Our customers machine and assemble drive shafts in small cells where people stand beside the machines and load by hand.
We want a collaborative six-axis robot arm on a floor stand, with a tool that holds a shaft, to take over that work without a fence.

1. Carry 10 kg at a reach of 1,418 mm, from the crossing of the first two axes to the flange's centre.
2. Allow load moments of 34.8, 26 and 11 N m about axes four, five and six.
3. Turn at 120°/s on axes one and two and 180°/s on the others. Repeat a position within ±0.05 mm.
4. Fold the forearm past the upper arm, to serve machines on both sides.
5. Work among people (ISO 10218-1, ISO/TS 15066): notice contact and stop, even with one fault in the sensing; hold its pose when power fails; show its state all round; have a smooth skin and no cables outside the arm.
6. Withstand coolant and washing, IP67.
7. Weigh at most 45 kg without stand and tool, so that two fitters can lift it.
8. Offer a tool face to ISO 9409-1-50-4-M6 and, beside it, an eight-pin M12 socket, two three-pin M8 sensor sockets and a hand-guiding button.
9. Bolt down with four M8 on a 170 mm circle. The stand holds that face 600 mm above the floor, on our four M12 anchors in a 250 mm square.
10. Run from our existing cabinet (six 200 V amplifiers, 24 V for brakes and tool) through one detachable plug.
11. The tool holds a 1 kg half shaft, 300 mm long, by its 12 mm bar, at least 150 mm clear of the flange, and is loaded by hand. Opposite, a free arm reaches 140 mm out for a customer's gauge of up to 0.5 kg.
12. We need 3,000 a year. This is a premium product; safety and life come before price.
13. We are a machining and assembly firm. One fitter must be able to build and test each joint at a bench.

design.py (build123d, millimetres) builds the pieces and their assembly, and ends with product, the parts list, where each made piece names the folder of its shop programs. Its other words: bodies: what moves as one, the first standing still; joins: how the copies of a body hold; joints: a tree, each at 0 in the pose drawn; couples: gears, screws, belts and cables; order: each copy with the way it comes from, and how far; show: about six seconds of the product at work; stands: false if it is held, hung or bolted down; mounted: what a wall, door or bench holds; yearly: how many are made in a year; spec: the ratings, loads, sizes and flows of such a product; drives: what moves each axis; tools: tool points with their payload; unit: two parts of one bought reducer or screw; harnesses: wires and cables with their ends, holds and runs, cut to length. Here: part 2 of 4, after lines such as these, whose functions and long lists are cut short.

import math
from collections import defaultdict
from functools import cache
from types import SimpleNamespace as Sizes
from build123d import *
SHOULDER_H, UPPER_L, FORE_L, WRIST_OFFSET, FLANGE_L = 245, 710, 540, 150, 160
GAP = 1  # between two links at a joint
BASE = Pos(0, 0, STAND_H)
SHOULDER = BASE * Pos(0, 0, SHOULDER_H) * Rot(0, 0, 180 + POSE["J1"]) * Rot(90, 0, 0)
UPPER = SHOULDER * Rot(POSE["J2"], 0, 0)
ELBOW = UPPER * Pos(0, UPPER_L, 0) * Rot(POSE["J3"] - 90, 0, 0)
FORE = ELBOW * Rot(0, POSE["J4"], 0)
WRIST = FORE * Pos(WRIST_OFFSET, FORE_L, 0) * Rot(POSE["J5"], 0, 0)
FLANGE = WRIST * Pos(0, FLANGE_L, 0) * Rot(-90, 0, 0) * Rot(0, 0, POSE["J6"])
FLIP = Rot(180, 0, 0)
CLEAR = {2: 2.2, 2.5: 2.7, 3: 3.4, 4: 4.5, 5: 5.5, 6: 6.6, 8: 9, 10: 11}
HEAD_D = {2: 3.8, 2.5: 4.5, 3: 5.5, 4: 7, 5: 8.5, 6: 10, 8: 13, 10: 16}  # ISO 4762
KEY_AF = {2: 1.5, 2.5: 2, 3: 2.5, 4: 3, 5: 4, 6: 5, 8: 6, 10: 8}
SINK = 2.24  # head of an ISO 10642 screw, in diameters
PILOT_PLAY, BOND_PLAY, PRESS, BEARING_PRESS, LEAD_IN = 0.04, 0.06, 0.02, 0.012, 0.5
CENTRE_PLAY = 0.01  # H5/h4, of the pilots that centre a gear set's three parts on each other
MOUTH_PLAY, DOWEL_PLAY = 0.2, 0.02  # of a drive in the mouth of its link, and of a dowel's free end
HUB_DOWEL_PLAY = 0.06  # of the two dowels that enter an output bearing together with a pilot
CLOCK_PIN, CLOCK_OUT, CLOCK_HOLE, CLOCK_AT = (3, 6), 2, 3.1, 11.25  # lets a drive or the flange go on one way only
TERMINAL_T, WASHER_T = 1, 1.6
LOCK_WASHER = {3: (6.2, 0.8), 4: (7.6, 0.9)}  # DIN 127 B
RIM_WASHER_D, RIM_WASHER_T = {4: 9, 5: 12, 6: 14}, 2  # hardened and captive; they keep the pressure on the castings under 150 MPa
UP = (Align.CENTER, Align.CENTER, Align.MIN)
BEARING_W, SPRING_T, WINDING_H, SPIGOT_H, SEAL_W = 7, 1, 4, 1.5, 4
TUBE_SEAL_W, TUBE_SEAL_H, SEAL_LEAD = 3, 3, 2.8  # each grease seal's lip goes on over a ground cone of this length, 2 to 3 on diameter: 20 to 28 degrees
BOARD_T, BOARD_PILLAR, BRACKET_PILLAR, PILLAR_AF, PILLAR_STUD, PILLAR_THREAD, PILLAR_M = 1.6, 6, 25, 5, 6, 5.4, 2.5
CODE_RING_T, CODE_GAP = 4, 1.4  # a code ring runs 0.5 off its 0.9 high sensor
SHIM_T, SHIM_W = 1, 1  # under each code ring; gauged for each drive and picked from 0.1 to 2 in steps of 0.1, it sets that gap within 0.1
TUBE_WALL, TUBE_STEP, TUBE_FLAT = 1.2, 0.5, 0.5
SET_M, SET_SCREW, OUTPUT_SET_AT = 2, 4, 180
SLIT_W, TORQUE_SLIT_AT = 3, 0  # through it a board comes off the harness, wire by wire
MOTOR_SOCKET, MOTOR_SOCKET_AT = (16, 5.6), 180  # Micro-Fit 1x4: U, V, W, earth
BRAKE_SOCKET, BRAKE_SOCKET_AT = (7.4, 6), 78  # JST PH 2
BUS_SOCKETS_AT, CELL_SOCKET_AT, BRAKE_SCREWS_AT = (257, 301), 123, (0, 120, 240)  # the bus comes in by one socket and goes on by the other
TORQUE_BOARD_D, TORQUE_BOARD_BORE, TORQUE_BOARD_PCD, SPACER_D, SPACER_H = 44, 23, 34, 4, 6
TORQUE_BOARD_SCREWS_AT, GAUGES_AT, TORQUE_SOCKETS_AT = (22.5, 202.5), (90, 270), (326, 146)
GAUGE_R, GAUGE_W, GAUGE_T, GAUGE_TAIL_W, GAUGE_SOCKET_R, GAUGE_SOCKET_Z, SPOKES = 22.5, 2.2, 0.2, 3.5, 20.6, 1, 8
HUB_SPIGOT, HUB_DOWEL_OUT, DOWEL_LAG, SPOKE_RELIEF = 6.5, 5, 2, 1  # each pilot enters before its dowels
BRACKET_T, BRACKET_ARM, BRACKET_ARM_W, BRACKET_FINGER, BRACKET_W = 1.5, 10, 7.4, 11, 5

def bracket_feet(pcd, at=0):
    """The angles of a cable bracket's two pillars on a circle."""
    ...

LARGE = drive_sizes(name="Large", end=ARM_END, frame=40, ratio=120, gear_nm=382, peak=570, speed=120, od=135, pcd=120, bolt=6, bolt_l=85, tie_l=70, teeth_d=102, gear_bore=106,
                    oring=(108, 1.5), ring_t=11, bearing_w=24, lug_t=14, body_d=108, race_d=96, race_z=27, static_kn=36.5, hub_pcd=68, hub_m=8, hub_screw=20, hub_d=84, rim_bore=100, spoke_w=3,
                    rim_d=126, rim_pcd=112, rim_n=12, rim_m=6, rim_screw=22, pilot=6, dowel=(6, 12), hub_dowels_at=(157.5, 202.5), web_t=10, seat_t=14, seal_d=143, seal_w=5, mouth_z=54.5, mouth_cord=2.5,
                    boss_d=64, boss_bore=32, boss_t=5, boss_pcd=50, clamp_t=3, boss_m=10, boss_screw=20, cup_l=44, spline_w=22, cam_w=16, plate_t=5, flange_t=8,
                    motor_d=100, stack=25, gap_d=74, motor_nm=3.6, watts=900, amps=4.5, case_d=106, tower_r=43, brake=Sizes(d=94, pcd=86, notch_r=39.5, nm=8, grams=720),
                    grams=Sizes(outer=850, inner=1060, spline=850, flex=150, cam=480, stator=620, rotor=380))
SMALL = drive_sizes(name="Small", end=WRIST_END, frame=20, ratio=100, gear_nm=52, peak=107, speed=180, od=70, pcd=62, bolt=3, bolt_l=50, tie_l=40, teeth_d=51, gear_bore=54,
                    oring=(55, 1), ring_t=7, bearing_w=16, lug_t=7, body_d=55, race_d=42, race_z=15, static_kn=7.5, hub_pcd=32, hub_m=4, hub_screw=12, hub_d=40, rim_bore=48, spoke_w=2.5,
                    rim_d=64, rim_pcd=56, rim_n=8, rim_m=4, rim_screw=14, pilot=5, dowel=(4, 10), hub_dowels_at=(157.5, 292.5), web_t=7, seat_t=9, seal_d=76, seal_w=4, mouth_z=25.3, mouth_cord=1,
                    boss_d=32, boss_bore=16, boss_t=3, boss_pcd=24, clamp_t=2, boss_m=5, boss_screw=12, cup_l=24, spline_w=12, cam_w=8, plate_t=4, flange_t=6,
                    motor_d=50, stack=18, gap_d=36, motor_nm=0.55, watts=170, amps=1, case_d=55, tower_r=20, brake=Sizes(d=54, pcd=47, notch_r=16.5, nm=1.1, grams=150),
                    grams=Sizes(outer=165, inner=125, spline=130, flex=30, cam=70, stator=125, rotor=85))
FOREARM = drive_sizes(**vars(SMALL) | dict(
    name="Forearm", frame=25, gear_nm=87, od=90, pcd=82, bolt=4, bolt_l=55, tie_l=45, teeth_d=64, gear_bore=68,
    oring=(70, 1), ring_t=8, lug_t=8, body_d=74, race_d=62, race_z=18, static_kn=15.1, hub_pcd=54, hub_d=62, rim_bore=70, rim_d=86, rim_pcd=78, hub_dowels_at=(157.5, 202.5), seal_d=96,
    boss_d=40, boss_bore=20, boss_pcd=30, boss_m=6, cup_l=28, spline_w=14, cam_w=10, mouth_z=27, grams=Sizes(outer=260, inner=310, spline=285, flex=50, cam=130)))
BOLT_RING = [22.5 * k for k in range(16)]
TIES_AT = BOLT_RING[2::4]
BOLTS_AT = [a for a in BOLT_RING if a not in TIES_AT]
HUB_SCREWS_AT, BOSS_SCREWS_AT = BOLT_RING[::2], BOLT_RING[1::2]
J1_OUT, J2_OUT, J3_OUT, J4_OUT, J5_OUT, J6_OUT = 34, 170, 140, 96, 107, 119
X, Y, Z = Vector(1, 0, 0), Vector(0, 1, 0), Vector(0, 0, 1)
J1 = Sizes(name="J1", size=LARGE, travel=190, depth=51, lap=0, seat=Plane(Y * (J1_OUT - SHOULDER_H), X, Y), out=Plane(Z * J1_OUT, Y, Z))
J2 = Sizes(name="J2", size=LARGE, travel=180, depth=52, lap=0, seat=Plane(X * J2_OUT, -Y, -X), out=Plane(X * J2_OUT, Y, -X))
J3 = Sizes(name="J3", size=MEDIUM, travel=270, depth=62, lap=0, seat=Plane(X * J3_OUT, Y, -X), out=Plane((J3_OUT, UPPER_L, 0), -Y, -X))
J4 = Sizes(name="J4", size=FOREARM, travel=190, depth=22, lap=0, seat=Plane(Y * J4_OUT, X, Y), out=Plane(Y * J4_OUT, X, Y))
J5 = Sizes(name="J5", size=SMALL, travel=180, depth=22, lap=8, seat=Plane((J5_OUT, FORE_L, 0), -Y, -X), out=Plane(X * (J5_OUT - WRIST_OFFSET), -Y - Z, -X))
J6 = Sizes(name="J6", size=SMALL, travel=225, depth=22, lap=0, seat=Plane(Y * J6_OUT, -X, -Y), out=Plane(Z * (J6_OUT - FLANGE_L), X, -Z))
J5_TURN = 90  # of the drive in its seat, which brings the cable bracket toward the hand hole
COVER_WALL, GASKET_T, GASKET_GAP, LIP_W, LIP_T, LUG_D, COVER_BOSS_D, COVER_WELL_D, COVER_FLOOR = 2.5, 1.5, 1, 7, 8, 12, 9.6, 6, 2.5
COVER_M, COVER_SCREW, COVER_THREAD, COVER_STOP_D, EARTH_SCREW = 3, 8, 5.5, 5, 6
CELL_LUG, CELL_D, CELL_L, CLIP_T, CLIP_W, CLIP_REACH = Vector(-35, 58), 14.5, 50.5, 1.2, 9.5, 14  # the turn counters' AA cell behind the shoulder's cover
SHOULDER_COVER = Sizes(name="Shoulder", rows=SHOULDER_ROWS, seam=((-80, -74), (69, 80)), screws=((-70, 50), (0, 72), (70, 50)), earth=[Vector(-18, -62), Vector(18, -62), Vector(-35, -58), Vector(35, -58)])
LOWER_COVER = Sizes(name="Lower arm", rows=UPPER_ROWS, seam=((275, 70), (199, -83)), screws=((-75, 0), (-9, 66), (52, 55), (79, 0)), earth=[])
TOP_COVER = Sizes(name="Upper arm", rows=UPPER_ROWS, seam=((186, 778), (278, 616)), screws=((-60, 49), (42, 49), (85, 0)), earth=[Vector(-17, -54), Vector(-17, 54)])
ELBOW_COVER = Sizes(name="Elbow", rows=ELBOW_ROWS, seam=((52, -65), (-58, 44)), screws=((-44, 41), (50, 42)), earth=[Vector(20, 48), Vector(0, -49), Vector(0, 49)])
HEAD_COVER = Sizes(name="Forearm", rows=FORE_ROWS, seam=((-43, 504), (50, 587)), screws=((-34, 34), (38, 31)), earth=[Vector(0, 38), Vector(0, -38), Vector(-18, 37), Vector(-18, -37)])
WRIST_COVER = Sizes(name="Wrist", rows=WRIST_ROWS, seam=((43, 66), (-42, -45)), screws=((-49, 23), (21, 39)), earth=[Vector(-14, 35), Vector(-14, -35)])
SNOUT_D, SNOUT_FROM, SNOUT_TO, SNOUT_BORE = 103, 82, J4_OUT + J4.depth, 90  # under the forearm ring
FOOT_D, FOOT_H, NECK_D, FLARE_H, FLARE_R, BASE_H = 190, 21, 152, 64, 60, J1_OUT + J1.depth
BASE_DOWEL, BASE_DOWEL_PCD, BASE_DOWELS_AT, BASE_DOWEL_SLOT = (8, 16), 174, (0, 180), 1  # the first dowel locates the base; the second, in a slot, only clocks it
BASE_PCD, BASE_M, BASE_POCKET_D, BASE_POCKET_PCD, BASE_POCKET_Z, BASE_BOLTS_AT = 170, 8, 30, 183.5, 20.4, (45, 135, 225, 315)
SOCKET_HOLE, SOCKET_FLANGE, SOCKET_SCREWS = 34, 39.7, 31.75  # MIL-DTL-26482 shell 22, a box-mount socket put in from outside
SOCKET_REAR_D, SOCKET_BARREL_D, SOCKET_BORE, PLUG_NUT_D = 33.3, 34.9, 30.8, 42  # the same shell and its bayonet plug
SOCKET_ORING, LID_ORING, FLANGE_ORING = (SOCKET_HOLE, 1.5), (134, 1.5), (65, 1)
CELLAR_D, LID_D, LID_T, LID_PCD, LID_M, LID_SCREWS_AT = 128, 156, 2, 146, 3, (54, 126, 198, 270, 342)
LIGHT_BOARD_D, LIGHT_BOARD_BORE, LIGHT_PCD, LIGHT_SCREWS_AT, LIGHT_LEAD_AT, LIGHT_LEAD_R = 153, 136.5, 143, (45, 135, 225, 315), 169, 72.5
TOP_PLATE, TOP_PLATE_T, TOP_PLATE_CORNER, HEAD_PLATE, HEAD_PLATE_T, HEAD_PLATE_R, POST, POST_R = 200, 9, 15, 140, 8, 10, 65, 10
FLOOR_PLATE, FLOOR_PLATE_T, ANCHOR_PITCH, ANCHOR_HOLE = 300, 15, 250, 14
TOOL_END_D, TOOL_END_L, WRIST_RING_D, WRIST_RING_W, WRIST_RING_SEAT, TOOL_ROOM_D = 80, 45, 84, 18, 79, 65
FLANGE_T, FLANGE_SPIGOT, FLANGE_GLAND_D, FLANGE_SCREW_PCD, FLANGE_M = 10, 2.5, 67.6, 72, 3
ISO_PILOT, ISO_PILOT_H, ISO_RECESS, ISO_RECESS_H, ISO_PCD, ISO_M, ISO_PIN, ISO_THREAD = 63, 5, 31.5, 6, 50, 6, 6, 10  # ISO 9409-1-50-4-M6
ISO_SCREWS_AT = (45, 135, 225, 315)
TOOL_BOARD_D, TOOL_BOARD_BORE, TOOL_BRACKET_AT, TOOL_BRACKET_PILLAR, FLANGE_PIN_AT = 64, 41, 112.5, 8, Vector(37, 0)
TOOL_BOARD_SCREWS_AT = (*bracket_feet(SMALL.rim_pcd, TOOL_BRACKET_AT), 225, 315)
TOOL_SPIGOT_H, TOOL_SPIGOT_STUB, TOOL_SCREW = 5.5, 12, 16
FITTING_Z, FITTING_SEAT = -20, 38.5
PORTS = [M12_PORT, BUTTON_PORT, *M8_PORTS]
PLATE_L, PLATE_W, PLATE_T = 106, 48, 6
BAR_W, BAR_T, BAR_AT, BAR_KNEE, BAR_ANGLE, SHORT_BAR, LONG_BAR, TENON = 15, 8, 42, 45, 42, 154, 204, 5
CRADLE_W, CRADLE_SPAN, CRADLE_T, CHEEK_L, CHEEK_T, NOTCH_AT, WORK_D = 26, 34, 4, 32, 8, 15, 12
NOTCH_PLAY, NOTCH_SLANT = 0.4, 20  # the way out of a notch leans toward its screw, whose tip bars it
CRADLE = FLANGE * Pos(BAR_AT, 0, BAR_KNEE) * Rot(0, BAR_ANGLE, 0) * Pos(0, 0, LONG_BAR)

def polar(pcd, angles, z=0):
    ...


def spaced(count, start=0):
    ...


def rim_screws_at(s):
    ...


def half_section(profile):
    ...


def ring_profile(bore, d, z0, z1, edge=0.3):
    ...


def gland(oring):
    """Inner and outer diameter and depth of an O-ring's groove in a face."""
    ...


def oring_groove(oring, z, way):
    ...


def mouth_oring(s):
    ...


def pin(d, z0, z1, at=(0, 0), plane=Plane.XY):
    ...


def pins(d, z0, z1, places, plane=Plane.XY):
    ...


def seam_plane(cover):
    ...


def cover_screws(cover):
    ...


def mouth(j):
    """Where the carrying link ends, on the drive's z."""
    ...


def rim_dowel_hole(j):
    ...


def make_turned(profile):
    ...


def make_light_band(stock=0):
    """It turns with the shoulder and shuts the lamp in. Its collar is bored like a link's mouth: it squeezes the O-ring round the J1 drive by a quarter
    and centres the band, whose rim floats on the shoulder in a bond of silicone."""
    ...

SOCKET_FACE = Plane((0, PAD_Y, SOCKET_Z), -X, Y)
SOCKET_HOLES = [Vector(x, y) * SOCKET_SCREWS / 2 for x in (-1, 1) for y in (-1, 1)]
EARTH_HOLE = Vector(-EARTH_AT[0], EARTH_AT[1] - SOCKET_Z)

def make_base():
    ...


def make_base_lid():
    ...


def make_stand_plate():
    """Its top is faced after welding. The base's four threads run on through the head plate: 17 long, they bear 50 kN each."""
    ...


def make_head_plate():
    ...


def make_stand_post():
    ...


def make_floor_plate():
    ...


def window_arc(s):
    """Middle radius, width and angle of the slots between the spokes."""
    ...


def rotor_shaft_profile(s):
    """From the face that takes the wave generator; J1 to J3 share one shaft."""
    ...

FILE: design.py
def make_rotor_shaft(s):
    with BuildPart() as shaft:
        revolve(half_section(rotor_shaft_profile(s)))
        with Locations((s.end.flat, 0, s.z_back - s.z_shaft)):  # flat that drives the brake's disc
            Box(5, s.end.shaft_d, 40, align=(Align.MIN, Align.CENTER, Align.MIN), mode=Mode.SUBTRACT)
        with PolarLocations(s.end.cam_pcd / 2, s.end.cam_n):
            Hole(s.end.cam_m / 2)
    return shaft.part


def make_cable_bracket():
    with BuildPart() as bracket:
        with BuildSketch() as outline:
            SlotCenterToCenter(2 * BRACKET_ARM, BRACKET_ARM_W, rotation=90)
            with Locations((-BRACKET_FINGER / 2, 0)):  # the tie goes round this finger
                Rectangle(BRACKET_FINGER, BRACKET_W)
            with Locations((-BRACKET_FINGER, 0)):
                Rectangle(3, BRACKET_W + 4)
            fillet(outline.vertices().filter_by(lambda v: abs(v.Y) < BRACKET_W), 0.8)
            with GridLocations(0, 2 * BRACKET_ARM, 1, 2):
                Circle(CLEAR[PILLAR_M] / 2, mode=Mode.SUBTRACT)
        extrude(amount=BRACKET_T)
    return bracket.part


def socket_notches(e):
    """Angle, inner radius and width of the encoder board's notches for the sockets of motor and brake."""
    return [(MOTOR_SOCKET_AT, e.notch_r, MOTOR_SOCKET[0] + 1), (BRAKE_SOCKET_AT, e.socket_r - BRAKE_SOCKET[1] / 2 - 0.7, BRAKE_SOCKET[0] + 1.6)]


def make_ring_board(d, bore, pcd, screws_at, screw, notches=()):
    with BuildPart() as board:
        with BuildSketch():
            Circle(d / 2)
            Circle(bore / 2, mode=Mode.SUBTRACT)
            with Locations(polar(pcd, screws_at)):
                Circle(CLEAR[screw] / 2, mode=Mode.SUBTRACT)
            for at, radius, width in notches:
                with PolarLocations(radius + 10, 1, at):
                    RectangleRounded(20, width, 1, mode=Mode.SUBTRACT)
        extrude(amount=BOARD_T)
    return board.part


def make_encoder_board(e):
    return make_ring_board(e.board_d, e.tube_d + 2, e.pillar_pcd, e.pillars_at, PILLAR_M, [*socket_notches(e), (MOTOR_SOCKET_AT, e.tube_d / 2 - 2, SLIT_W)])


def make_torque_board():
    return make_ring_board(TORQUE_BOARD_D, TORQUE_BOARD_BORE, TORQUE_BOARD_PCD, TORQUE_BOARD_SCREWS_AT, 2, [(TORQUE_SLIT_AT, TORQUE_BOARD_BORE / 2 - 3, SLIT_W)])


def make_light_board():
    return make_ring_board(LIGHT_BOARD_D, LIGHT_BOARD_BORE, LIGHT_PCD, LIGHT_SCREWS_AT, 2)


def make_tool_board():
    return make_ring_board(TOOL_BOARD_D, TOOL_BOARD_BORE, SMALL.rim_pcd, TOOL_BOARD_SCREWS_AT, PILLAR_M)


# ================================================================ bought pieces of the drives
# The gear sets have their frame size's outside, bolt circles and boss. Ordered to drawing: their wide splines with O-ring grooves and hollow wave generators,
# the output bearings, the motors' sockets and rotor sleeves, the hollow brakes, the code rings' bores and the slim seals.
# The splines' and outer rings' outsides, on which joint seals run, are ground and have 25 um of electroless nickel. race_d is the rollers' pitch circle.
def make_output_bearing_outer(s):
    spigot, mid = s.gear_bore - CENTRE_PLAY, s.race_z
    bore, vee = s.race_d + 0.1, s.bearing_w / 5
    with BuildPart() as ring:
        revolve(half_section([(bore, s.ring_t + 1), (s.body_d, s.ring_t + 1, LEAD_IN), (s.body_d, s.z_lug), (s.od, s.z_lug, LEAD_IN), (s.od, s.z_boss), (spigot, s.z_boss),
                              (spigot, s.z_boss + SPIGOT_H, 0.3), (spigot - 3, s.z_boss + SPIGOT_H), (spigot - 3, s.z_boss), (bore, s.z_boss),
                              (bore, mid + vee), (bore + 2 * vee, mid), (bore, mid - vee)]))
        revolve(oring_groove(s.oring, s.z_boss, -1), mode=Mode.SUBTRACT)
        with Locations(polar(s.pcd, BOLT_RING, s.z_boss)):
            Hole(CLEAR[s.bolt] / 2)
    return ring.part


def inner_ring_holes(s):
    """Sizes, places and end levels of the inner ring's threads: for the torque ring, and for the flexspline."""
    return [(s.hub_m, polar(s.hub_pcd, HUB_SCREWS_AT), s.ring_t, s.hub_screw + 2),
            (s.boss_m, polar(s.boss_pcd, BOSS_SCREWS_AT), s.z_boss, s.z_boss + s.boss_t + s.clamp_t - s.boss_screw - 2)]


def make_output_bearing_inner(s):
    mid, vee = s.race_z, s.bearing_w / 5
    face, relief = s.hub_d - SPOKE_RELIEF, s.ring_t + SPOKE_RELIEF  # it bears on the torque ring's hub only
    with BuildPart() as ring:
        revolve(half_section([(s.boss_bore, s.ring_t, LEAD_IN), (face, s.ring_t), (face, relief), (s.race_d, relief), (s.race_d, mid - vee), (s.race_d + 2 * vee, mid), (s.race_d, mid + vee),
                              (s.race_d, s.z_boss, 0.3), (s.boss_bore, s.z_boss, LEAD_IN)]))
        for size, places, *levels in inner_ring_holes(s):
            add(pins(size, *sorted(levels), places), mode=Mode.SUBTRACT)
        with Locations([Pos(at) * FLIP for at in polar(s.hub_pcd, s.hub_dowels_at, s.ring_t)]):
            CounterSinkHole((s.dowel[0] + HUB_DOWEL_PLAY) / 2, s.dowel[0] / 2 + 0.3, HUB_DOWEL_OUT + 0.5, 90)
    return ring.part


def make_circular_spline(s):
    bore, spigot = s.teeth_d + 0.6, s.gear_bore - CENTRE_PLAY
    with BuildPart() as spline:
        revolve(half_section([(bore, s.z_spline - SPIGOT_H), (spigot, s.z_spline - SPIGOT_H, 0.3), (spigot, s.z_spline), (s.od, s.z_spline, 0.3), (s.od, s.z_plate, 0.3),
                              (s.gear_bore, s.z_plate, 0.25), (s.gear_bore, s.z_plate - 2), (bore, s.z_plate - 2)]))
        revolve(oring_groove(s.oring, s.z_spline, 1), mode=Mode.SUBTRACT)
        revolve(oring_groove(s.oring, s.z_plate, -1), mode=Mode.SUBTRACT)
        with Locations(polar(s.pcd, BOLT_RING, s.z_plate)):
            Hole(CLEAR[s.bolt] / 2)
    return spline.part


def make_flexspline(s):
    floor, bore, teeth = s.z_boss + s.boss_t, s.teeth_d - 2, s.z_spline
    with BuildPart() as cup:
        revolve(half_section([(s.boss_bore, s.z_boss), (s.boss_d, s.z_boss), (s.boss_d, floor - 0.6), (bore + 1, floor - 0.6, 1.3), (bore + 1, teeth - 1), (s.teeth_d + 0.4, teeth),
                              (s.teeth_d + 0.4, s.z_cam), (bore, s.z_cam), (bore, floor, 1), (s.boss_bore, floor, LEAD_IN)]))
        with Locations(polar(s.boss_pcd, BOSS_SCREWS_AT, floor)):
            Hole(CLEAR[s.boss_m] / 2)
    return cup.part


def make_wave_generator(s):
    e, d, front, web = s.end, s.teeth_d - 2.1, s.z_cam - s.cam_w, s.z_shaft - s.end.cam_web
    with BuildPart() as cam:  # its ellipse and the splines' teeth are drawn round and plain
        revolve(half_section([(e.collar_d + 2, web), (e.flange_d + 2, web), (e.flange_d + 2, front), (d, front, LEAD_IN), (d, s.z_cam, LEAD_IN),
                              (e.flange_d, s.z_cam, 0.3), (e.flange_d, s.z_shaft), (e.collar_d + 2, s.z_shaft)]))
        for z in (front, s.z_cam):  # the ball race of its thin bearing
            revolve(half_section(ring_profile(0.8 * d, 0.94 * d, z - 1.5, z + 1.5)), mode=Mode.SUBTRACT)
        with Locations(polar(e.cam_pcd, spaced(e.cam_n), s.z_shaft)):
            Hole(CLEAR[e.cam_m] / 2)
    return cam.part


def make_stator(s):
    z0, z1, inner, outer = s.z_stack, s.z_stack + s.stack, s.gap_d + 2.6, s.motor_d - 4.4
    with BuildPart() as stator:
        revolve(half_section([(s.gap_d, z0), (inner, z0), (inner, z0 - WINDING_H, 1), (outer, z0 - WINDING_H, 1), (outer, z0), (s.motor_d, z0), (s.motor_d, z1, LEAD_IN),
                              (outer, z1), (outer, z1 + WINDING_H, 1), (inner, z1 + WINDING_H, 1), (inner, z1), (s.gap_d, z1)]))
        with Locations((0, 0, z0)), PolarLocations(s.gap_d / 2, 18):  # slot mouths
            Box(2, 1.2, s.stack, align=UP, mode=Mode.SUBTRACT)
        with BuildSketch(Plane.XY.offset(z1 + 2)):  # socket, potted with the winding
            with Locations((-s.tower_r, 0)):
                SlotOverall(*MOTOR_SOCKET, rotation=90)
        extrude(amount=s.z_sockets - z1 - 2)
        with Locations((-s.tower_r, 0, s.z_sockets)):
            Box(4.1, 13.1, 12, mode=Mode.SUBTRACT)
    return stator.part


def make_rotor(s):
    e, z0, z1, d = s.end, s.z_stack, s.z_stack + s.stack, s.gap_d - 1.2
    bore, front = e.shaft_d + BOND_PLAY, s.z_front + BEARING_W
    with BuildPart() as rotor:
        revolve(half_section([(bore, front, 0.3), (e.bearing_land, front), (e.bearing_land, z0), (d, z0), (d, z1), (e.bearing_land, z1), (e.bearing_land, s.z_rear), (bore, s.z_rear)]))
        if s is LARGE:
            for z in (z0, z1):
                revolve(half_section(ring_profile(e.bearing_land + 3, d - 14, z - 9, z + 9, 1)), mode=Mode.SUBTRACT)
        with Locations((0, 0, z0)), PolarLocations(d / 2, 16):  # gaps between the magnets
            Box(4, 0.6, s.stack, align=UP, mode=Mode.SUBTRACT)
    return rotor.part


def ball_track(d):
    return [(d, BEARING_W / 2 - 1.5), (d + 3, BEARING_W / 2), (d, BEARING_W / 2 + 1.5)]


def make_bearing_inner(e):
    return make_turned([(e.shaft_d, 0, 0.3), (e.bearing_land, 0), *ball_track(e.bearing_land), (e.bearing_land, BEARING_W), (e.shaft_d, BEARING_W, 0.3)])


def make_bearing_outer(e):
    return make_turned([(e.bearing_land + 0.6, 0), (e.bearing_d, 0, 0.3), (e.bearing_d, BEARING_W, 0.3), (e.bearing_land + 0.6, BEARING_W), *ball_track(e.bearing_land + 0.1)[::-1]])


def make_wave_spring(e):
    return make_turned(ring_profile(e.bearing_d - 5, e.bearing_d - 0.6, 0, SPRING_T, 0.2))  # waves 2.5 high when free, drawn flat at the fitted height


def make_lip_seal(shaft, d, width):
    mid = (shaft + d) / 2
    return make_turned([(shaft + 1, 0), (d, 0, 0.4), (d, width, 0.4), (mid + 1, width), (mid + 1, 1.2), (mid - 1, 1.2), (mid - 1, width), (shaft + 0.6, width), (shaft, width - 0.6), (shaft, width - 1.4)])


def make_tube_seal(e):
    return make_lip_seal(e.collar_d, e.collar_d + 2 * TUBE_SEAL_H, TUBE_SEAL_W)


def make_brake(s):
    e, b, disc = s.end, s.brake, 2 * s.brake.notch_r - 1
    with BuildPart() as brake:
        revolve(half_section([(e.tail_d + 6, 0), (b.d, 0, 0.3), (b.d, e.brake_t, 0.3), (e.tail_d + 2, e.brake_t), (e.tail_d + 2, 7), (e.tail_d + 6, 7),
                              (e.tail_d + 6, 4.1), (disc, 4.1), (disc, 1.9), (e.tail_d + 6, 1.9)]))
        revolve(half_section(ring_profile(b.d - 1.4, b.d + 2, 2, 4, 0.1)), mode=Mode.SUBTRACT)
        with PolarLocations(b.notch_r + 10, 1, MOTOR_SOCKET_AT):
            Box(20, MOTOR_SOCKET[0] + 1, e.brake_t, align=UP, mode=Mode.SUBTRACT)
        with Locations(polar(b.pcd, BRAKE_SCREWS_AT)):
            Hole(CLEAR[PILLAR_M] / 2)
        with Locations(polar(e.pillar_pcd, e.pillars_at, e.brake_t)):
            Hole(PILLAR_M / 2, PILLAR_STUD + 1)
        with Locations((0, 0, e.brake_t)), PolarLocations(e.socket_r, 1, BRAKE_SOCKET_AT):  # socket of the coil
            Box(*BRAKE_SOCKET[::-1], BOARD_PILLAR + BOARD_T, align=UP)
            with Locations((0, 0, BOARD_PILLAR + BOARD_T)):
                Box(4.7, 6, 9, mode=Mode.SUBTRACT)
    return brake.part


def make_brake_disc(s):
    e, disc, hub = s.end, 2 * s.brake.notch_r - 2, s.end.tail_d + 5
    with BuildPart() as rotor:
        revolve(half_section([(0, 0.5), (hub, 0.5), (hub, 2), (disc, 2), (disc, 4), (hub, 4), (hub, 6.5), (0, 6.5)]))
        with BuildSketch():
            Circle(e.tail_d / 2)
            with Locations((e.flat + 0.03, 0)):
                Rectangle(5, e.tail_d, align=(Align.MIN, Align.CENTER), mode=Mode.SUBTRACT)
        extrude(amount=7, mode=Mode.SUBTRACT)
    return rotor.part


def make_code_ring(e, bore, flat):
    with BuildPart() as ring:
        revolve(half_section([(0, 0), (e.code_d, 0, 0.3), (e.code_d, CODE_RING_T, 0.3), (0, CODE_RING_T)]))
        with BuildSketch():
            Circle(bore / 2)
            with Locations((flat + 0.03, 0)):
                Rectangle(5, bore, align=(Align.MIN, Align.CENTER), mode=Mode.SUBTRACT)
        extrude(amount=CODE_RING_T, mode=Mode.SUBTRACT)
        add(pin(SET_M, 0, e.code_d, (0, CODE_RING_T / 2), Plane.YZ), mode=Mode.SUBTRACT)
    return ring.part


def make_tube_bush(e):
    """Keeps the wires off the edge of a cable tube."""
    d = e.tube_d - 2 * TUBE_WALL - BOND_PLAY
    return make_turned([(d - 1, -4, 0.2), (d, -4, 0.2), (d, 0), (e.tube_d - 0.6, 0), (e.tube_d - 0.6, 1, 0.2), (d - 1, 1, 0.7)])


def make_shim(bore):
    return make_turned([(bore, 0), (bore + 2 * SHIM_W, 0), (bore + 2 * SHIM_W, SHIM_T), (bore, SHIM_T)])


def make_strain_gauge(s):
    """A foil with a half bridge of 45 degree shear grids on each of two spokes, one for each channel; the foil opposite completes both bridges. Its tail plugs into the torque board."""
    top = SPACER_H + BOARD_T + GAUGE_SOCKET_Z
    with BuildPart() as foil:
        with BuildSketch():
            for side in (-1, 1):
                ray = Vector(1, side * math.tan(math.pi / SPOKES))
                start, end = ray * (GAUGE_R - 1.5 * GAUGE_W), ray.normalized() * (window_arc(s)[0] + 0.5)
                SlotCenterPoint((start + end) / 2, end, GAUGE_W)
            with Locations((GAUGE_R - GAUGE_W / 2, 0)):
                Rectangle(GAUGE_W, 2 * (GAUGE_R - GAUGE_W / 2) * math.tan(math.pi / SPOKES))
        extrude(amount=GAUGE_T, dir=-Z)
        with Locations((GAUGE_R, 0, -top)):
            Box(2 * GAUGE_T, GAUGE_TAIL_W, top, align=(Align.MAX, Align.CENTER, Align.MIN))
            Box(GAUGE_R - GAUGE_SOCKET_R, GAUGE_TAIL_W, 2 * GAUGE_T, align=(Align.MAX, Align.CENTER, Align.MIN))  # drawn as far as the socket's mouth
    return foil.part


# ================================================================ tool end and tool
def port_plane(port):
    """The seat of a socket or button in the tool housing; z points out."""
    out = X.rotate(Axis.Z, port.at)
    return Plane(out * FITTING_SEAT + Z * FITTING_Z, Z, out)


def tool_housing_profile():
    s, web = SMALL, J6_OUT - FLANGE_L
    rear, seal, ring = web - J6.depth, web - J6.depth + s.seal_w + LEAD_IN, -FLANGE_T - gland(FLANGE_ORING)[2]
    return [(s.seal_d, rear, LEAD_IN), (WRIST_RING_SEAT, rear, 0.3), (WRIST_RING_SEAT, -TOOL_END_L), (TOOL_END_D, -TOOL_END_L), (TOOL_END_D, -FLANGE_T, 0.3),
            (FLANGE_GLAND_D, -FLANGE_T), (FLANGE_GLAND_D, ring), (TOOL_ROOM_D, ring), (TOOL_ROOM_D, web + s.web_t), (s.web_bore, web + s.web_t), (s.web_bore, web), (s.rim_d, web),
            (s.rim_d, web - s.pilot, LEAD_IN), (s.od + 2, web - s.pilot), (s.od + 2, seal), (s.seal_d, seal)]


def make_tool_housing():
    s, web = SMALL, J6_OUT - FLANGE_L
    with BuildPart() as housing:
        revolve(half_section(tool_housing_profile()))
        add(pins(CLEAR[s.rim_m], web, web + s.web_t, polar(s.rim_pcd, rim_screws_at(s))) + [rim_dowel_hole(J6)], mode=Mode.SUBTRACT)
        add(pin(CLOCK_PIN[0] - PRESS, CLOCK_OUT - CLOCK_PIN[1] - FLANGE_T - 0.5, 0, FLANGE_PIN_AT), mode=Mode.SUBTRACT)
        add(pins(PILLAR_M, web, web + s.web_t, polar(s.rim_pcd, TOOL_BOARD_SCREWS_AT)), mode=Mode.SUBTRACT)
        with Locations(polar(FLANGE_SCREW_PCD, rim_screws_at(s), -FLANGE_T)):
            Hole(FLANGE_M / 2, 8)
        for port in PORTS:
            add([pin(port.seat_d, 0, 5, plane=port_plane(port)), pin(port.thread, -8, 0, plane=port_plane(port))], mode=Mode.SUBTRACT)
    return housing.part


def tool_flange_profile():
    spigot, back = TOOL_ROOM_D - PILOT_PLAY, -FLANGE_T - FLANGE_SPIGOT
    return [(0, back), (spigot, back, 0.3), (spigot, -FLANGE_T), (TOOL_END_D, -FLANGE_T, 0.3), (TOOL_END_D, -ISO_PILOT_H, 0.3), (ISO_PILOT, -ISO_PILOT_H), (ISO_PILOT, 0, LEAD_IN), (0, 0)]


def make_tool_flange():
    with BuildPart() as flange:
        revolve(half_section(tool_flange_profile()))
        revolve(half_section([(0, 0), (ISO_RECESS + 2 * LEAD_IN, 0), (ISO_RECESS, -LEAD_IN), (ISO_RECESS, -ISO_RECESS_H), (0, -ISO_RECESS_H)]), mode=Mode.SUBTRACT)
        with Locations(polar(ISO_PCD, ISO_SCREWS_AT)):
            Hole(ISO_M / 2, ISO_THREAD)
        with Locations((ISO_PCD / 2, 0)):
            Hole(ISO_PIN / 2, ISO_RECESS_H)
        with Locations(FLANGE_PIN_AT):
            Hole(CLOCK_HOLE / 2)
        with Locations(polar(FLANGE_SCREW_PCD, rim_screws_at(SMALL), -ISO_PILOT_H)):
            CounterSinkHole(CLEAR[FLANGE_M] / 2, SINK * FLANGE_M / 2, counter_sink_angle=90)
    return flange.part

def make_tool_plate():
    with BuildPart() as plate:
        with BuildSketch():
            RectangleRounded(PLATE_L, PLATE_W, 6)
            with Locations(polar(ISO_PCD, ISO_SCREWS_AT)):
                Circle(CLEAR[ISO_M] / 2, mode=Mode.SUBTRACT)
            with Locations((ISO_PCD / 2, 0)):
                Circle((ISO_PIN - PRESS) / 2, mode=Mode.SUBTRACT)
            Circle(TOOL_SPIGOT_STUB / 2, mode=Mode.SUBTRACT)
            with GridLocations(2 * BAR_AT, 0, 2, 1):  # mortises of the bars
                Rectangle(BAR_W + 0.3, BAR_T + 0.3, mode=Mode.SUBTRACT)
        extrude(amount=PLATE_T)
    return plate.part


def tool_spigot_profile():
    spigot, stub = ISO_RECESS - DOWEL_PLAY, TOOL_SPIGOT_STUB + 2 * PRESS  # 31.5 h7 in the recess of ISO 9409-1
    return [(0, -TOOL_SPIGOT_H), (spigot, -TOOL_SPIGOT_H, LEAD_IN), (spigot, 0), (stub, 0), (stub, PLATE_T, LEAD_IN), (0, PLATE_T)]


def make_tool_spigot():
    return make_turned(tool_spigot_profile())


def make_tool_bar(length):
    """A cranked flat bar; its knee is the origin, and its root points down y."""
    with BuildPart() as bar:
        with BuildSketch() as outline:
            along = Y.rotate(Axis.Z, -BAR_ANGLE)
            side, mitre = along.cross(Z) * BAR_W / 2, Vector(1, -math.tan(math.radians(BAR_ANGLE / 2))) * BAR_W / 2
            root = PLATE_T - TENON - BAR_KNEE
            with BuildLine():
                Polyline((-BAR_W / 2, root), (BAR_W / 2, root), mitre, along * length + side, along * length - side, -mitre, close=True)
            make_face()
            fillet(outline.vertices().sort_by_distance((0, 0, 0))[:2], 4)
            fillet(outline.vertices().sort_by_distance(along * length)[:2], 2)
        extrude(amount=BAR_T)
    return bar.part


def make_cradle_plate():
    with BuildPart() as plate:
        with BuildSketch():
            RectangleRounded(CRADLE_W, CRADLE_SPAN, 1)
        extrude(amount=CRADLE_T)
    return plate.part


def make_cradle_cheek():
    with BuildPart() as cheek:
        with BuildSketch():
            RectangleRounded(CRADLE_W, CHEEK_L, 1, align=(Align.CENTER, Align.MIN))
            seat = Y * (NOTCH_AT + NOTCH_PLAY / 2)
            SlotCenterPoint(seat - X.rotate(Axis.Z, -NOTCH_SLANT) * CRADLE_W / 2, seat, WORK_D + NOTCH_PLAY, mode=Mode.SUBTRACT)
        extrude(amount=CHEEK_T)
        with Locations(Plane((0, CHEEK_L, CHEEK_T / 2), X, Y)):  # thread of the clamping screw
            Hole(2, CHEEK_L - NOTCH_AT)
    return cheek.part


def make_drive_shaft():
    """The workpiece: a half shaft with its stub, outer joint and inner joint."""
    return make_turned([(0, -160), (6, -160), (6, -166), (15, -166, 1.5), (15, -150), (19, -148), (19, -128), (32, -128, 2), (32, -120), (42, -118), (49, -110), (49, -103),
                        (46, -102), (46, -98), (49, -97), (49, -88, 3), (22, -84), (WORK_D, -76), (WORK_D, 88), (40, 88), (40, 106), (44, 106), (44, 116, 4), (18, 118), (18, 132, 1), (0, 132)])


def make_shaft_boot():
    ribs = [corner for k, d in enumerate((26, 34, 41, 46)) for corner in ((d - 9, 55 + 8 * k), (d, 58 + 8 * k), (d, 60 + 8 * k))]
    return make_turned([(WORK_D, 46), (17, 46), *ribs, (42, 87), (47, 90), (47, 104, 1), (40, 104), (40, 88), (WORK_D, 88)])


# ================================================================ standard parts
@cache
def make_cap_screw(d, length):
    with BuildPart() as screw:
        revolve(half_section([(0, -length), (d, -length, 0.12 * d), (d, 0), (HEAD_D[d], 0), (HEAD_D[d], d, 0.08 * d), (0, d)]))
        with BuildSketch(Plane.XY.offset(d)):
            RegularPolygon(KEY_AF[d] / 2, 6, major_radius=False)
        extrude(amount=-0.55 * d, mode=Mode.SUBTRACT)
    return screw.part


@cache
def make_countersunk_screw(d, length):
    with BuildPart() as screw:
        revolve(half_section([(0, -length), (d, -length, 0.12 * d), (d, (1 - SINK) * d / 2), (SINK * d, 0), (0, 0)]))
        with BuildSketch():
            RegularPolygon(d / 3, 6, major_radius=False)
        extrude(amount=-0.44 * d, mode=Mode.SUBTRACT)
    return screw.part


def make_set_screw(d, length):
    with BuildPart() as screw:
        revolve(half_section([(0, -length), (d, -length, 0.12 * d), (d, 0), (0, 0)]))
        with BuildSketch():
            RegularPolygon(d / 4, 6, major_radius=False)
        extrude(amount=-0.75 * d, mode=Mode.SUBTRACT)
    return screw.part


def make_washer(d):
    return make_turned(ring_profile(d + 0.4, 2 * d, 0, WASHER_T, 0.05))


def make_earth_screw(d):
    across, thickness = LOCK_WASHER[d]
    with BuildPart() as screw:
        revolve(half_section(ring_profile(d - 0.4, across, -thickness, 0, 0.05)))
        Box(across, 0.4, thickness, align=(Align.MIN, Align.CENTER, Align.MAX), mode=Mode.SUBTRACT)
        add(make_cap_screw(d, EARTH_SCREW))
    return screw.part


def make_rim_screw(s):
    with BuildPart() as screw:
        revolve(half_section(ring_profile(s.rim_m - 0.4, RIM_WASHER_D[s.rim_m], -RIM_WASHER_T, 0, 0.05)))
        add(make_cap_screw(s.rim_m, s.rim_screw))
    return screw.part


def make_cell():
    return make_turned([(0, -CELL_L / 2), (CELL_D, -CELL_L / 2, LEAD_IN), (CELL_D, CELL_L / 2, LEAD_IN), (0, CELL_L / 2)])


def make_cell_clip():
    with BuildPart() as clip:
        with BuildSketch(Plane.YZ):
            with Locations((-CLIP_REACH, 0)):
                Rectangle(CLIP_REACH + CLIP_W / 2, 2 * CLIP_T, align=Align.MIN)
            with Locations((-CLIP_REACH, CLIP_T + CELL_D / 2)):
                Circle(CELL_D / 2 + CLIP_T)
                Circle(CELL_D / 2, mode=Mode.SUBTRACT)
        extrude(amount=CLIP_W / 2, both=True)
        Hole(CLEAR[COVER_M] / 2)
    return clip.part


def make_dowel(d, length):
    return make_turned([(0, 0), (d, 0, 0.1 * d), (d, length, 0.1 * d), (0, length)])


def make_oring(bore, cord):
    with BuildPart() as ring:
        Torus((bore + cord) / 2, cord / 2)
    return ring.part


def make_pillar(height):
    with BuildPart() as pillar:
        with BuildSketch():
            RegularPolygon(PILLAR_AF / 2, 6, major_radius=False)
        extrude(amount=height)
        add(pin(PILLAR_M, -PILLAR_STUD, 0))
        with Locations((0, 0, height)):
            Hole(PILLAR_M / 2, PILLAR_THREAD)
    return pillar.part


def make_spacer():
    return make_turned(ring_profile(CLEAR[2], SPACER_D, 0, SPACER_H, 0.1))


def make_gasket_stop():
    return make_turned(ring_profile(COVER_M + 0.2, COVER_STOP_D, 0, GASKET_GAP, 0.05))


def make_base_socket():
    with BuildPart() as socket:
        with BuildSketch():
            RectangleRounded(SOCKET_FLANGE, SOCKET_FLANGE, 4)
            with Locations(SOCKET_HOLES):
                Circle(CLEAR[3] / 2, mode=Mode.SUBTRACT)
        extrude(amount=3)
        revolve(half_section([(0, -4), (SOCKET_REAR_D, -4, LEAD_IN), (SOCKET_REAR_D, 1), (SOCKET_BARREL_D, 1), (SOCKET_BARREL_D, 17, LEAD_IN), (SOCKET_BORE, 17), (SOCKET_BORE, 5), (0, 5)]))
    return socket.part


def make_base_plug():
    nose = SOCKET_BORE - 0.1
    return make_turned([(0, 5), (nose, 5, LEAD_IN), (nose, 17), (SOCKET_BARREL_D, 17), (SOCKET_BARREL_D, 7), (PLUG_NUT_D, 7, 1), (PLUG_NUT_D, 23, 1),
                        (SOCKET_BARREL_D, 23), (SOCKET_BARREL_D, 38), (21, 44), (19, 52), (0, 52)])


def make_panel_fitting(port, nose_d, nose_l, well=0):
    """A socket or button that screws into the tool housing: thread, hexagon and nose."""
    with BuildPart() as fitting:
        with BuildSketch():
            RegularPolygon(port.seat_d / 2 - 0.2, 6)
        extrude(amount=3)
        revolve(half_section([(0, -5.5), (port.thread, -5.5, LEAD_IN), (port.thread, 1), (nose_d + 0.2, 1), (nose_d, nose_l, LEAD_IN), (0, nose_l)]))
        if well:
            revolve(half_section(ring_profile(nose_d - 4.6, nose_d - 1.6, nose_l - well, nose_l + 1, 0.1)), mode=Mode.SUBTRACT)
    return fitting.part


# ================================================================ layout: where each copy stands, what it moves with, and its step of the assembly
PLACES, BODIES, JOINS, GROUPS = defaultdict(list), defaultdict(list, base=[]), [], []
LINKS = {"base": BASE, "shoulder": SHOULDER, "upper arm": UPPER, "elbow": ELBOW, "forearm": FORE, "wrist": WRIST, "flange": FLANGE}
CASTINGS = {"shoulder": "Shoulder housing-1", "upper arm": "Upper arm-1", "elbow": "Elbow housing-1", "forearm": "Forearm-1", "wrist": "Wrist housing-1"}
JOINTS = (J1, J2, J3, J4, J5, J6)
CLAMPS = {"near clamp": (CHEEK_T - CRADLE_SPAN) / 2, "far clamp": (CRADLE_SPAN - CHEEK_T) / 2}
for joint, carrier, driven in zip(JOINTS, ("shoulder", "shoulder", "elbow", "forearm", "forearm", "wrist"), ("base", "upper arm", "upper arm", "elbow", "wrist", "flange")):
    joint.carrier, joint.driven, joint.rotor = carrier, driven, f"{joint.name} rotor"
    joint.case, joint.output = LINKS[carrier] * joint.seat.location, LINKS[driven] * joint.out.location
J5.case *= Rot(0, 0, J5_TURN)
COVERS = (SHOULDER_COVER, LOWER_COVER, TOP_COVER, ELBOW_COVER, HEAD_COVER, WRIST_COVER)
for lid, link in zip(COVERS, ("shoulder", "upper arm", "upper arm", "elbow", "forearm", "wrist")):
    lid.body, lid.frame = link, LINKS[link] * seam_plane(lid).location


def point(frame, *at):
    return [round(v, 3) for v in (frame * Pos(*at)).position]


def way(frame, direction):
    return [round(v, 6) for v in (frame * Pos(direction)).position - frame.position]


def put(steps, names, body, frame, places, side=1, travel=40):
    """Fits copies at places in a frame, from the side of its z."""
    copies = []
    for name, on in zip(*(([names], [body]) if isinstance(names, str) else (names, body))):
        for place in places if isinstance(places, list) else [places]:
            PLACES[name].append(frame * place)
            copies.append(f"{name}-{len(PLACES[name])}")
            BODIES[on].append(copies[-1])
    steps.append({"put": copies, "from": way(frame, Z * side), "travel": travel} if steps else {"put": copies})
    return copies if len(copies) > 1 else copies[0]


def put_group(steps, name, inner, frame, side, travel):
    GROUPS.append({"group": name, "steps": inner})
    steps.append({"put": [f"@{name}"], "from": way(frame, Z * side), "travel": travel})


def put_screws(steps, d, length, body, frame, spots, side=1, kind="Screw", travel=0):
    return put(steps, f"{kind} M{d}x{length}", body, frame, [Pos(at) * (FLIP if side < 0 else Pos()) for at in spots], side, travel or length + 4)


def level(z):
    return Pos(0, 0, z)


def fit_drive(steps, j):
    """Builds a drive on the bench and bolts it into the link that carries it."""
    s, e, case, out = j.size, j.size.end, j.case, j.output
    plate, shaft, tube, gear, drive = [], [], [], [], []
    motor = level((FOREARM.z_stack - SMALL.z_stack) * (s is FOREARM))
    rings = [f"{e.name} bearing outer ring", f"{e.name} bearing inner ring"], [j.carrier, j.rotor]

    front_plate = put(plate, f"{s.name} front plate", j.carrier, case, Pos())
    shaft_seal = put(plate, f"{e.name} shaft seal", j.carrier, case, level(s.z_seal) * FLIP, -1)
    front = put(plate, *rings, case, level(s.z_front))
    rotor_shaft = put(shaft, f"{e.name} rotor shaft", j.rotor, case, level(s.z_shaft))
    tube_seal = put(shaft, f"{e.name} tube seal", j.rotor, case, level(s.z_shaft + TUBE_SEAL_W) * FLIP, -1)
    put_group(shaft, f"{j.name} front plate", plate, case, 1, 100)
    j.magnets = put(shaft, f"{s.motor} motor rotor", j.rotor, case, motor, 1, 100)
    rear = put(shaft, *rings, case, level(s.z_rear), 1, 60)

    clamp = put(tube, f"{s.name} clamp ring", j.driven, out, Pos())
    cable_tube = put(tube, f"{s.name} cable tube", j.driven, case, Rot(0, 0, OUTPUT_SET_AT), 1, 60)
    put(gear, f"{s.name} output bearing outer ring", j.carrier, case, Pos())
    gear[0]["put"].append(put([], f"{s.name} output bearing inner ring", j.driven, out, Pos()))
    j.flexspline = put(gear, f"{s.name} flexspline", j.driven, out, Pos())
    put_group(gear, f"{j.name} cable tube", tube, out, 1, 100)
    put_screws(gear, s.boss_m, s.boss_screw, j.driven, out, polar(s.boss_pcd, BOSS_SCREWS_AT, s.z_boss + s.boss_t + s.clamp_t))
    sunk = gland(s.oring)[2] / 2
    put(gear, f"{s.name} O-ring", j.carrier, case, level(s.z_boss - sunk), 1, 150)
    put(gear, f"{s.name} gear case", j.carrier, case, Pos(), 1, 150)
    put(gear, f"{s.name} O-ring", j.carrier, case, level(s.z_spline + sunk), 1, 150)
    j.spline = put(gear, f"{s.name} circular spline", j.carrier, case, Pos(), 1, 150)
    put(gear, f"{s.name} O-ring", j.carrier, case, level(s.z_plate - sunk), 1, 150)

    motor_case = put(drive, f"{s.name} motor case", j.carrier, case, Pos())
    fit_dowels(drive, CLOCK_PIN, motor_case, j.carrier, case, polar(s.pcd, [CLOCK_AT], s.z_mount + CLOCK_OUT - CLOCK_PIN[1]))
    j.stator = put(drive, f"{s.motor} motor stator", j.carrier, case, motor, -1, 90)
    put(drive, f"{e.name} wave spring", j.carrier, case, level(s.z_rear + BEARING_W), -1, 60)
    put_group(drive, f"{j.name} rotor", shaft, case, -1, 90)
    j.cam = put(drive, f"{s.name} wave generator", j.rotor, case, Pos(), -1)
    put_screws(drive, e.cam_m, e.cam_screw, j.rotor, case, polar(e.cam_pcd, spaced(e.cam_n), s.z_shaft - e.cam_web), -1)
    put_group(drive, f"{j.name} gear", gear, case, -1, 130)
    put_screws(drive, s.bolt, s.tie_l, j.carrier, case, polar(s.pcd, TIES_AT, s.z_lug), -1)  # drawn up while the motor turns slowly, so that the mesh finds its centre
    j.brake, disc = put(drive, [f"{s.motor} brake", f"{s.motor} brake disc"], [j.carrier, j.rotor], case, level(s.z_back))
    put(drive, "Board pillar", j.carrier, case, [Pos(at) * Rot(0, 0, a + 30) for a, at in zip(e.pillars_at, polar(e.pillar_pcd, e.pillars_at, s.z_brake))])
    fit_code_ring(drive, f"{e.name} motor", j.rotor, case * level(s.z_board - CODE_GAP - CODE_RING_T), e.flat)
    put_screws(drive, PILLAR_M, e.brake_screw, j.carrier, case, polar(s.brake.pcd, BRAKE_SCREWS_AT, s.z_brake))
    j.encoder = put(drive, f"{e.name} encoder board", j.carrier, case, level(s.z_board))
    posts = polar(e.pillar_pcd, e.pillars_at, s.z_sockets)
    put_screws(drive, PILLAR_M, 6, j.carrier, case, posts if j is J1 else posts[2:])
    fit_code_ring(drive, f"{e.name} output", j.driven, case * level(s.z_sockets + CODE_GAP) * Rot(0, 0, OUTPUT_SET_AT), e.tube_d / 2 - TUBE_FLAT)
    for place, side in ((level(s.z_end), 1), (FLIP, -1)):
        JOINS.append([put(drive, f"{e.name} tube bush", j.driven, out, place, side, 10), cable_tube, "glue"])
    if j is not J1:
        j.rear_bracket = fit_bracket(drive, j.carrier, case, posts[:2], 1)
    put(drive, "O-ring %gx%g" % mouth_oring(s), j.carrier, case, level(s.mouth_z), -1, 80)

    put_group(steps, f"{j.name} drive", drive, case, -1, 150)  # flange sealant on each face of the stack and on the link's seat shuts the bolt holes; it isn't drawn
    put_screws(steps, s.bolt, s.bolt_l, j.carrier, case, polar(s.pcd, BOLTS_AT, s.z_lug), -1)
    JOINS.extend([[shaft_seal, front_plate, "press"], [front[0], front_plate, "glue"], [front[1], rotor_shaft, "press"], [rear[1], rotor_shaft, "press"],
                  [tube_seal, rotor_shaft, "press"], [j.magnets, rotor_shaft, "glue"], [j.stator, motor_case, "glue"], [cable_tube, clamp, "press"]])  # retaining compound

    # Ring and board are calibrated together on the bench. On J5 and J6 the board covers the hub's screws, so it is unplugged for them.
    sensor = []
    ring = put(sensor, f"{s.name} torque ring", j.driven, out, Pos())
    fit_dowels(sensor, s.dowel, ring, j.driven, out, polar(s.rim_pcd, [0], DOWEL_LAG - s.pilot), -1)
    fit_dowels(sensor, s.dowel, ring, j.driven, out, polar(s.hub_pcd, s.hub_dowels_at, s.ring_t + HUB_DOWEL_OUT - s.dowel[1]))
    JOINS.extend([gauge, ring, "glue"] for gauge in put(sensor, f"{s.name} strain gauge", j.driven, out, [Rot(0, 0, a) for a in GAUGES_AT], -1))
    put_group(steps, f"{j.name} torque sensor", sensor, out, -1, 40)
    put_screws(steps, s.hub_m, s.hub_screw, j.driven, out, polar(s.hub_pcd, HUB_SCREWS_AT), -1)
    stage = steps if s is SMALL else sensor
    put(stage, "Spacer", j.driven, out, [Pos(at) for at in polar(TORQUE_BOARD_PCD, TORQUE_BOARD_SCREWS_AT, -SPACER_H)], -1)
    j.sensor = put(stage, "Torque board", j.driven, out, level(-SPACER_H) * Rot(0, 0, 2 * TORQUE_BOARD_SCREWS_AT[0]) * FLIP, -1)
    put_screws(stage, 2, 12, j.driven, out, polar(TORQUE_BOARD_PCD, TORQUE_BOARD_SCREWS_AT, -SPACER_H - BOARD_T), -1)
    if s is not SMALL:
        j.front_bracket = fit_bracket(steps, j.driven, out, polar(s.hub_pcd, bracket_feet(s.hub_pcd)), -1)


def fit_dowels(steps, size, piece, body, frame, spots, side=1):
    put(steps, "Dowel %dx%d" % size, body, frame, [Pos(at) for at in spots], side)
    JOINS.extend([dowel, piece, "press"] for dowel in steps[-1]["put"])


def fit_earth_screw(steps, d, body, frame, at):
    return put_screws(steps, d, EARTH_SCREW, body, frame, [at + Z * (TERMINAL_T + LOCK_WASHER[d][1])], kind="Earth screw")


def fit_code_ring(steps, name, body, frame, seat):
    """A depth gauge picks the shim: from the board's pillars to the rotor shaft's shoulder, and from the sensor's top to the cable tube's."""
    put(steps, f"{name} shim", body, frame, level(-SHIM_T))
    put(steps, f"{name} code ring", body, frame, Pos())
    put_screws(steps, SET_M, SET_SCREW, body, frame * Pos(seat + SET_SCREW, 0, CODE_RING_T / 2) * Rot(0, 90, 0), [Vector()], kind="Set screw", travel=15)


def fit_oring(steps, oring, body, face, side=1):
    put(steps, "O-ring %gx%g" % oring, body, face, level(-side * gland(oring)[2] / 2), side)


def fit_bracket(steps, body, frame, feet, side, pillar="Bracket pillar", height=BRACKET_PILLAR):
    top = (feet[0] + feet[1]) / 2 + Z * side * height
    put(steps, pillar, body, frame, [Pos(foot) * (FLIP if side < 0 else Pos()) for foot in feet], side)
    copy = put(steps, "Cable bracket", body, frame, Pos(top - Z * BRACKET_T * (side < 0)), side)
    screws = put_screws(steps, PILLAR_M, 6, body, frame, [foot + Z * side * (height + BRACKET_T) for foot in feet], side)
    return Sizes(copy=copy, screw=screws[-1], frame=frame, side=side, finger=top - X * 0.6 * BRACKET_FINGER)


def fit_seal(steps, j, link):
    s = j.size
    JOINS.append([put(steps, f"{s.name} joint seal", j.driven, j.output, level(j.depth - s.seal_w - LEAD_IN)), link, "press"])


def fit_rim_screws(steps, j):
    """On the castings they have washers; the tool housing is wrought."""
    s, washer = j.size, RIM_WASHER_T * (j is not J6)
    spots = polar(s.rim_pcd, rim_screws_at(s), -s.web_t - washer)
    screws = put_screws([] if j is J2 else steps, s.rim_m, s.rim_screw - RIM_WASHER_T + washer, j.driven, j.output, spots, -1, "Rim screw" if washer else "Screw", 130)
    if j is J2:  # the washers pass the lip of the hand hole 3 nearer the axis; the key goes in straight
        steps += [{"put": [screw], "path": [way(j.output, leg) for leg in (-Z * 30, -outward, -Z * 100)]} for screw, outward in zip(screws, polar(6, rim_screws_at(s)))]


def fit_cover(steps, cover):
    body, frame = cover.body, cover.frame
    JOINS.append([put(steps, f"{cover.name} gasket", body, frame, level((GASKET_GAP - GASKET_T) / 2), 1, 70), CASTINGS[body], "glue"])  # its adhesive back
    put(steps, "Gasket stop", body, frame, [Pos(at) for at in cover_screws(cover)], 1, 70)
    put(steps, f"{cover.name} cover", body, frame, Pos(), 1, 70)
    put_screws(steps, COVER_M, COVER_SCREW, body, frame, [at + Z * (GASKET_GAP + COVER_FLOOR) for at in cover_screws(cover)], travel=45)


def fit_tool(steps):
    tool = []
    plate = put(tool, "Tool plate", "flange", FLANGE, Pos())
    short, long = (put(tool, name, "flange", FLANGE, Rot(0, 0, turn) * Pos(BAR_AT, BAR_T / 2, BAR_KNEE) * Rot(90, 0, 0)) for name, turn in (("Short tool bar", 180), ("Long tool bar", 0)))
    cradle = put(tool, "Cradle plate", "flange", CRADLE, Pos())
    cheeks = put(tool, "Cradle cheek", "flange", CRADLE, [Pos(0, y + CHEEK_T / 2, CRADLE_T) * Rot(90, 0, 0) for y in CLAMPS.values()])
    JOINS.extend([[short, plate, "weld"], [long, plate, "weld"], [cradle, long, "weld"], *([cheek, cradle, "weld"] for cheek in cheeks)])  # TIG fillets
    fit_dowels(tool, (ISO_PIN, 10), plate, "flange", FLANGE, polar(ISO_PCD, [0], PLATE_T - 10), -1)
    JOINS.append([put(tool, "Tool spigot", "flange", FLANGE, Pos(), -1), plate, "press"])
    put_group(steps, "tool", tool, FLANGE, 1, 40)
    put(steps, f"Washer M{ISO_M}", "flange", FLANGE, [Pos(at) for at in polar(ISO_PCD, ISO_SCREWS_AT, PLATE_T)])
    put_screws(steps, ISO_M, TOOL_SCREW, "flange", FLANGE, polar(ISO_PCD, ISO_SCREWS_AT, PLATE_T + WASHER_T))
    notch = CRADLE * level(CRADLE_T + NOTCH_AT) * Rot(0, NOTCH_SLANT - 90, 0)
    put(steps, ["Drive shaft", "Drive shaft boot"], ["workpiece", "workpiece"], notch, Rot(-90, 0, 0))
    for clamp, y in CLAMPS.items():  # their tips hold the shaft in the notches
        put_screws(steps, 4, 12, clamp, CRADLE, [Vector(0, y, CRADLE_T + NOTCH_AT + WORK_D / 2 + 12)])


def lay_out():
    """Brakes, boards and plugs lie behind the covers, the base's lid and the flange; those at the rear of J4, and the light board at J1, are reached by parting their joint."""
    stand, base, upper, elbow, fore, wrist, end, robot = ([] for _ in range(8))

    floor = put(stand, "Floor plate", "base", Pos(), Pos())
    post = put(stand, "Stand post", "base", Pos(), level(FLOOR_PLATE_T))
    head = put(stand, "Head plate", "base", BASE, level(-TOP_PLATE_T - HEAD_PLATE_T))
    top = put(stand, "Stand plate", "base", BASE, level(-TOP_PLATE_T))
    JOINS.extend([[post, floor, "weld"], [head, post, "weld"], [top, head, "weld"]])  # MAG fillets all round: throat 8 at the post, toes ground, and 3 between the plates
    fit_dowels(stand, BASE_DOWEL, top, "base", BASE, polar(BASE_DOWEL_PCD, BASE_DOWELS_AT, -TOP_PLATE_T))

    put(robot, "Shoulder housing", "shoulder", SHOULDER, Pos())
    fit_drive(robot, J1)
    fit_drive(robot, J2)
    put(robot, "Spacer", "shoulder", J1.case, [Pos(at) for at in polar(LIGHT_PCD, LIGHT_SCREWS_AT, mouth(J1) - SPACER_H)], -1, 130)
    put(robot, "Light board", "shoulder", J1.case, level(mouth(J1) - SPACER_H) * FLIP, -1, 130)
    put_screws(robot, 2, 12, "shoulder", J1.case, polar(LIGHT_PCD, LIGHT_SCREWS_AT, mouth(J1) - SPACER_H - BOARD_T), -1)
    JOINS.append([put(robot, "Light band", "shoulder", BASE, level(BASE_H + GAP), -1, 130), CASTINGS["shoulder"], "glue"])

    casting = put(base, "Base", "base", BASE, Pos())
    fit_seal(base, J1, casting)
    put_group(robot, "base", base, J1.output, -1, 110)
    fit_rim_screws(robot, J1)

    casting = put(upper, "Upper arm", "upper arm", UPPER, Pos())
    fit_seal(upper, J2, casting)
    fit_seal(upper, J3, casting)
    put_group(robot, "upper arm", upper, J2.output, -1, 110)
    fit_rim_screws(robot, J2)

    casting = put(elbow, "Elbow housing", "elbow", ELBOW, Pos())
    fit_seal(elbow, J4, casting)
    JOINS.append([put(elbow, "Forearm ring", "elbow", J4.output, level(SNOUT_FROM - J4_OUT), 1, 50), casting, "glue"])
    put(fore, "Forearm", "forearm", FORE, Pos())
    fit_drive(fore, J4)
    fit_drive(fore, J5)
    put_group(fore, "elbow", elbow, J4.output, -1, 60)
    fit_rim_screws(fore, J4)
    fit_drive(fore, J3)
    put_group(robot, "forearm", fore, J3.output, 1, 110)
    fit_rim_screws(robot, J3)

    fit_seal(wrist, J5, put(wrist, "Wrist housing", "wrist", WRIST, Pos()))
    put_group(robot, "wrist", wrist, J5.output, -1, 60)
    fit_rim_screws(robot, J5)
    fit_drive(robot, J6)

    housing = put(end, "Tool housing", "flange", FLANGE, Pos())
    fit_dowels(end, CLOCK_PIN, housing, "flange", FLANGE, [FLANGE_PIN_AT + Z * (CLOCK_OUT - CLOCK_PIN[1] - FLANGE_T)])
    fit_seal(end, J6, housing)
    JOINS.append([put(end, "Wrist ring", "flange", FLANGE, level(-TOOL_END_L - WRIST_RING_W), -1), housing, "glue"])
    for name, port in zip(("Tool socket", "Guide button", "Sensor socket", "Sensor socket"), PORTS):
        put(end, name, "flange", FLANGE * port_plane(port).location, Pos())
    put_group(robot, "tool end", end, J6.output, -1, 60)
    fit_rim_screws(robot, J6)
    for cover in COVERS:
        cover.studs = [fit_earth_screw(robot, COVER_M, cover.body, cover.frame, at) for at in cover.earth]
    cell, lug = [], SHOULDER_COVER.frame * Pos(CELL_LUG)
    JOINS.append([put(cell, "Cell clip", "shoulder", lug, Pos()), put(cell, "Backup cell", "shoulder", lug * Pos(0, -CLIP_REACH, CLIP_T + CELL_D / 2) * Rot(0, 90, 0), Pos()), "clamp"])
    put_group(robot, "cell", cell, lug, 1, 40)
    put_screws(robot, COVER_M, 6, "shoulder", lug, [Z * 2 * CLIP_T])
    web = J6_OUT - FLANGE_L + SMALL.web_t
    put(robot, "Board pillar", "flange", FLANGE, [Pos(at) for at in polar(SMALL.rim_pcd, TOOL_BOARD_SCREWS_AT, web)])
    put(robot, "Tool board", "flange", FLANGE, level(web + BOARD_PILLAR))
    put_screws(robot, PILLAR_M, 6, "flange", FLANGE, polar(SMALL.rim_pcd, TOOL_BOARD_SCREWS_AT[2:], web + BOARD_PILLAR + BOARD_T))
    J6.front_bracket = fit_bracket(robot, "flange", FLANGE * Rot(0, 0, TOOL_BRACKET_AT), polar(SMALL.rim_pcd, bracket_feet(SMALL.rim_pcd), web + BOARD_PILLAR + BOARD_T), 1,
                                   "Short bracket pillar", TOOL_BRACKET_PILLAR)
    outlet = BASE * SOCKET_FACE.location  # the socket comes wired: its harness is drawn in through the hole ahead of it
    fit_oring(robot, SOCKET_ORING, "base", outlet)
    put(robot, "Base socket", "base", outlet, Pos())
    put_screws(robot, 3, 8, "base", outlet, [at + Z * 3 for at in SOCKET_HOLES])

    fit_oring(robot, FLANGE_ORING, "flange", FLANGE * level(-FLANGE_T))
    put(robot, "Tool flange", "flange", FLANGE, Pos())
    put_screws(robot, FLANGE_M, 10, "flange", FLANGE, polar(FLANGE_SCREW_PCD, rim_screws_at(SMALL), -ISO_PILOT_H), kind="Countersunk screw")
    fit_oring(robot, LID_ORING, "base", BASE * level(LID_T + 0.5), -1)
    put(robot, "Base lid", "base", BASE, level(LID_T + 0.5) * Rot(0, 180, 0), -1)
    put_screws(robot, LID_M, 6, "base", BASE, polar(LID_PCD, LID_SCREWS_AT, 0.5), -1, "Countersunk screw")
    for cover in COVERS:
        fit_cover(robot, cover)

    put_group(stand, "robot", robot, BASE, 1, 60)
    for at in polar(BASE_PCD, BASE_BOLTS_AT, BASE_POCKET_Z):
        put(stand, f"Washer M{BASE_M}", "base", BASE, Pos(at), 1, 30)
        stand.append({"put": [put_screws([], BASE_M, 40, "base", BASE, [at + Z * WASHER_T])], "path": [[0, 0, 44], [round(at.X), round(at.Y), 0]]})
    fit_earth_screw(stand, 4, "base", outlet, EARTH_HOLE)
    put(stand, "Base plug", "base", outlet, Pos())
    fit_tool(stand)
    return GROUPS + stand


ORDER = lay_out()


def copies(name, piece):
    return [place * piece for place in PLACES[name]]


if __name__ == "__main__":
    assembly = Compound(children=[
        *copies("Floor plate", make_floor_plate()),  # Floor plate
        *copies("Stand post", make_stand_post()),  # Stand post
        *copies("Stand plate", make_stand_plate()),  # Stand plate
        *copies("Head plate", make_head_plate()),  # Head plate
        *copies("Base", make_base()),  # Base
        *copies("Base lid", make_base_lid()),  # Base lid
        *copies("Light band", make_light_band()),  # Light band
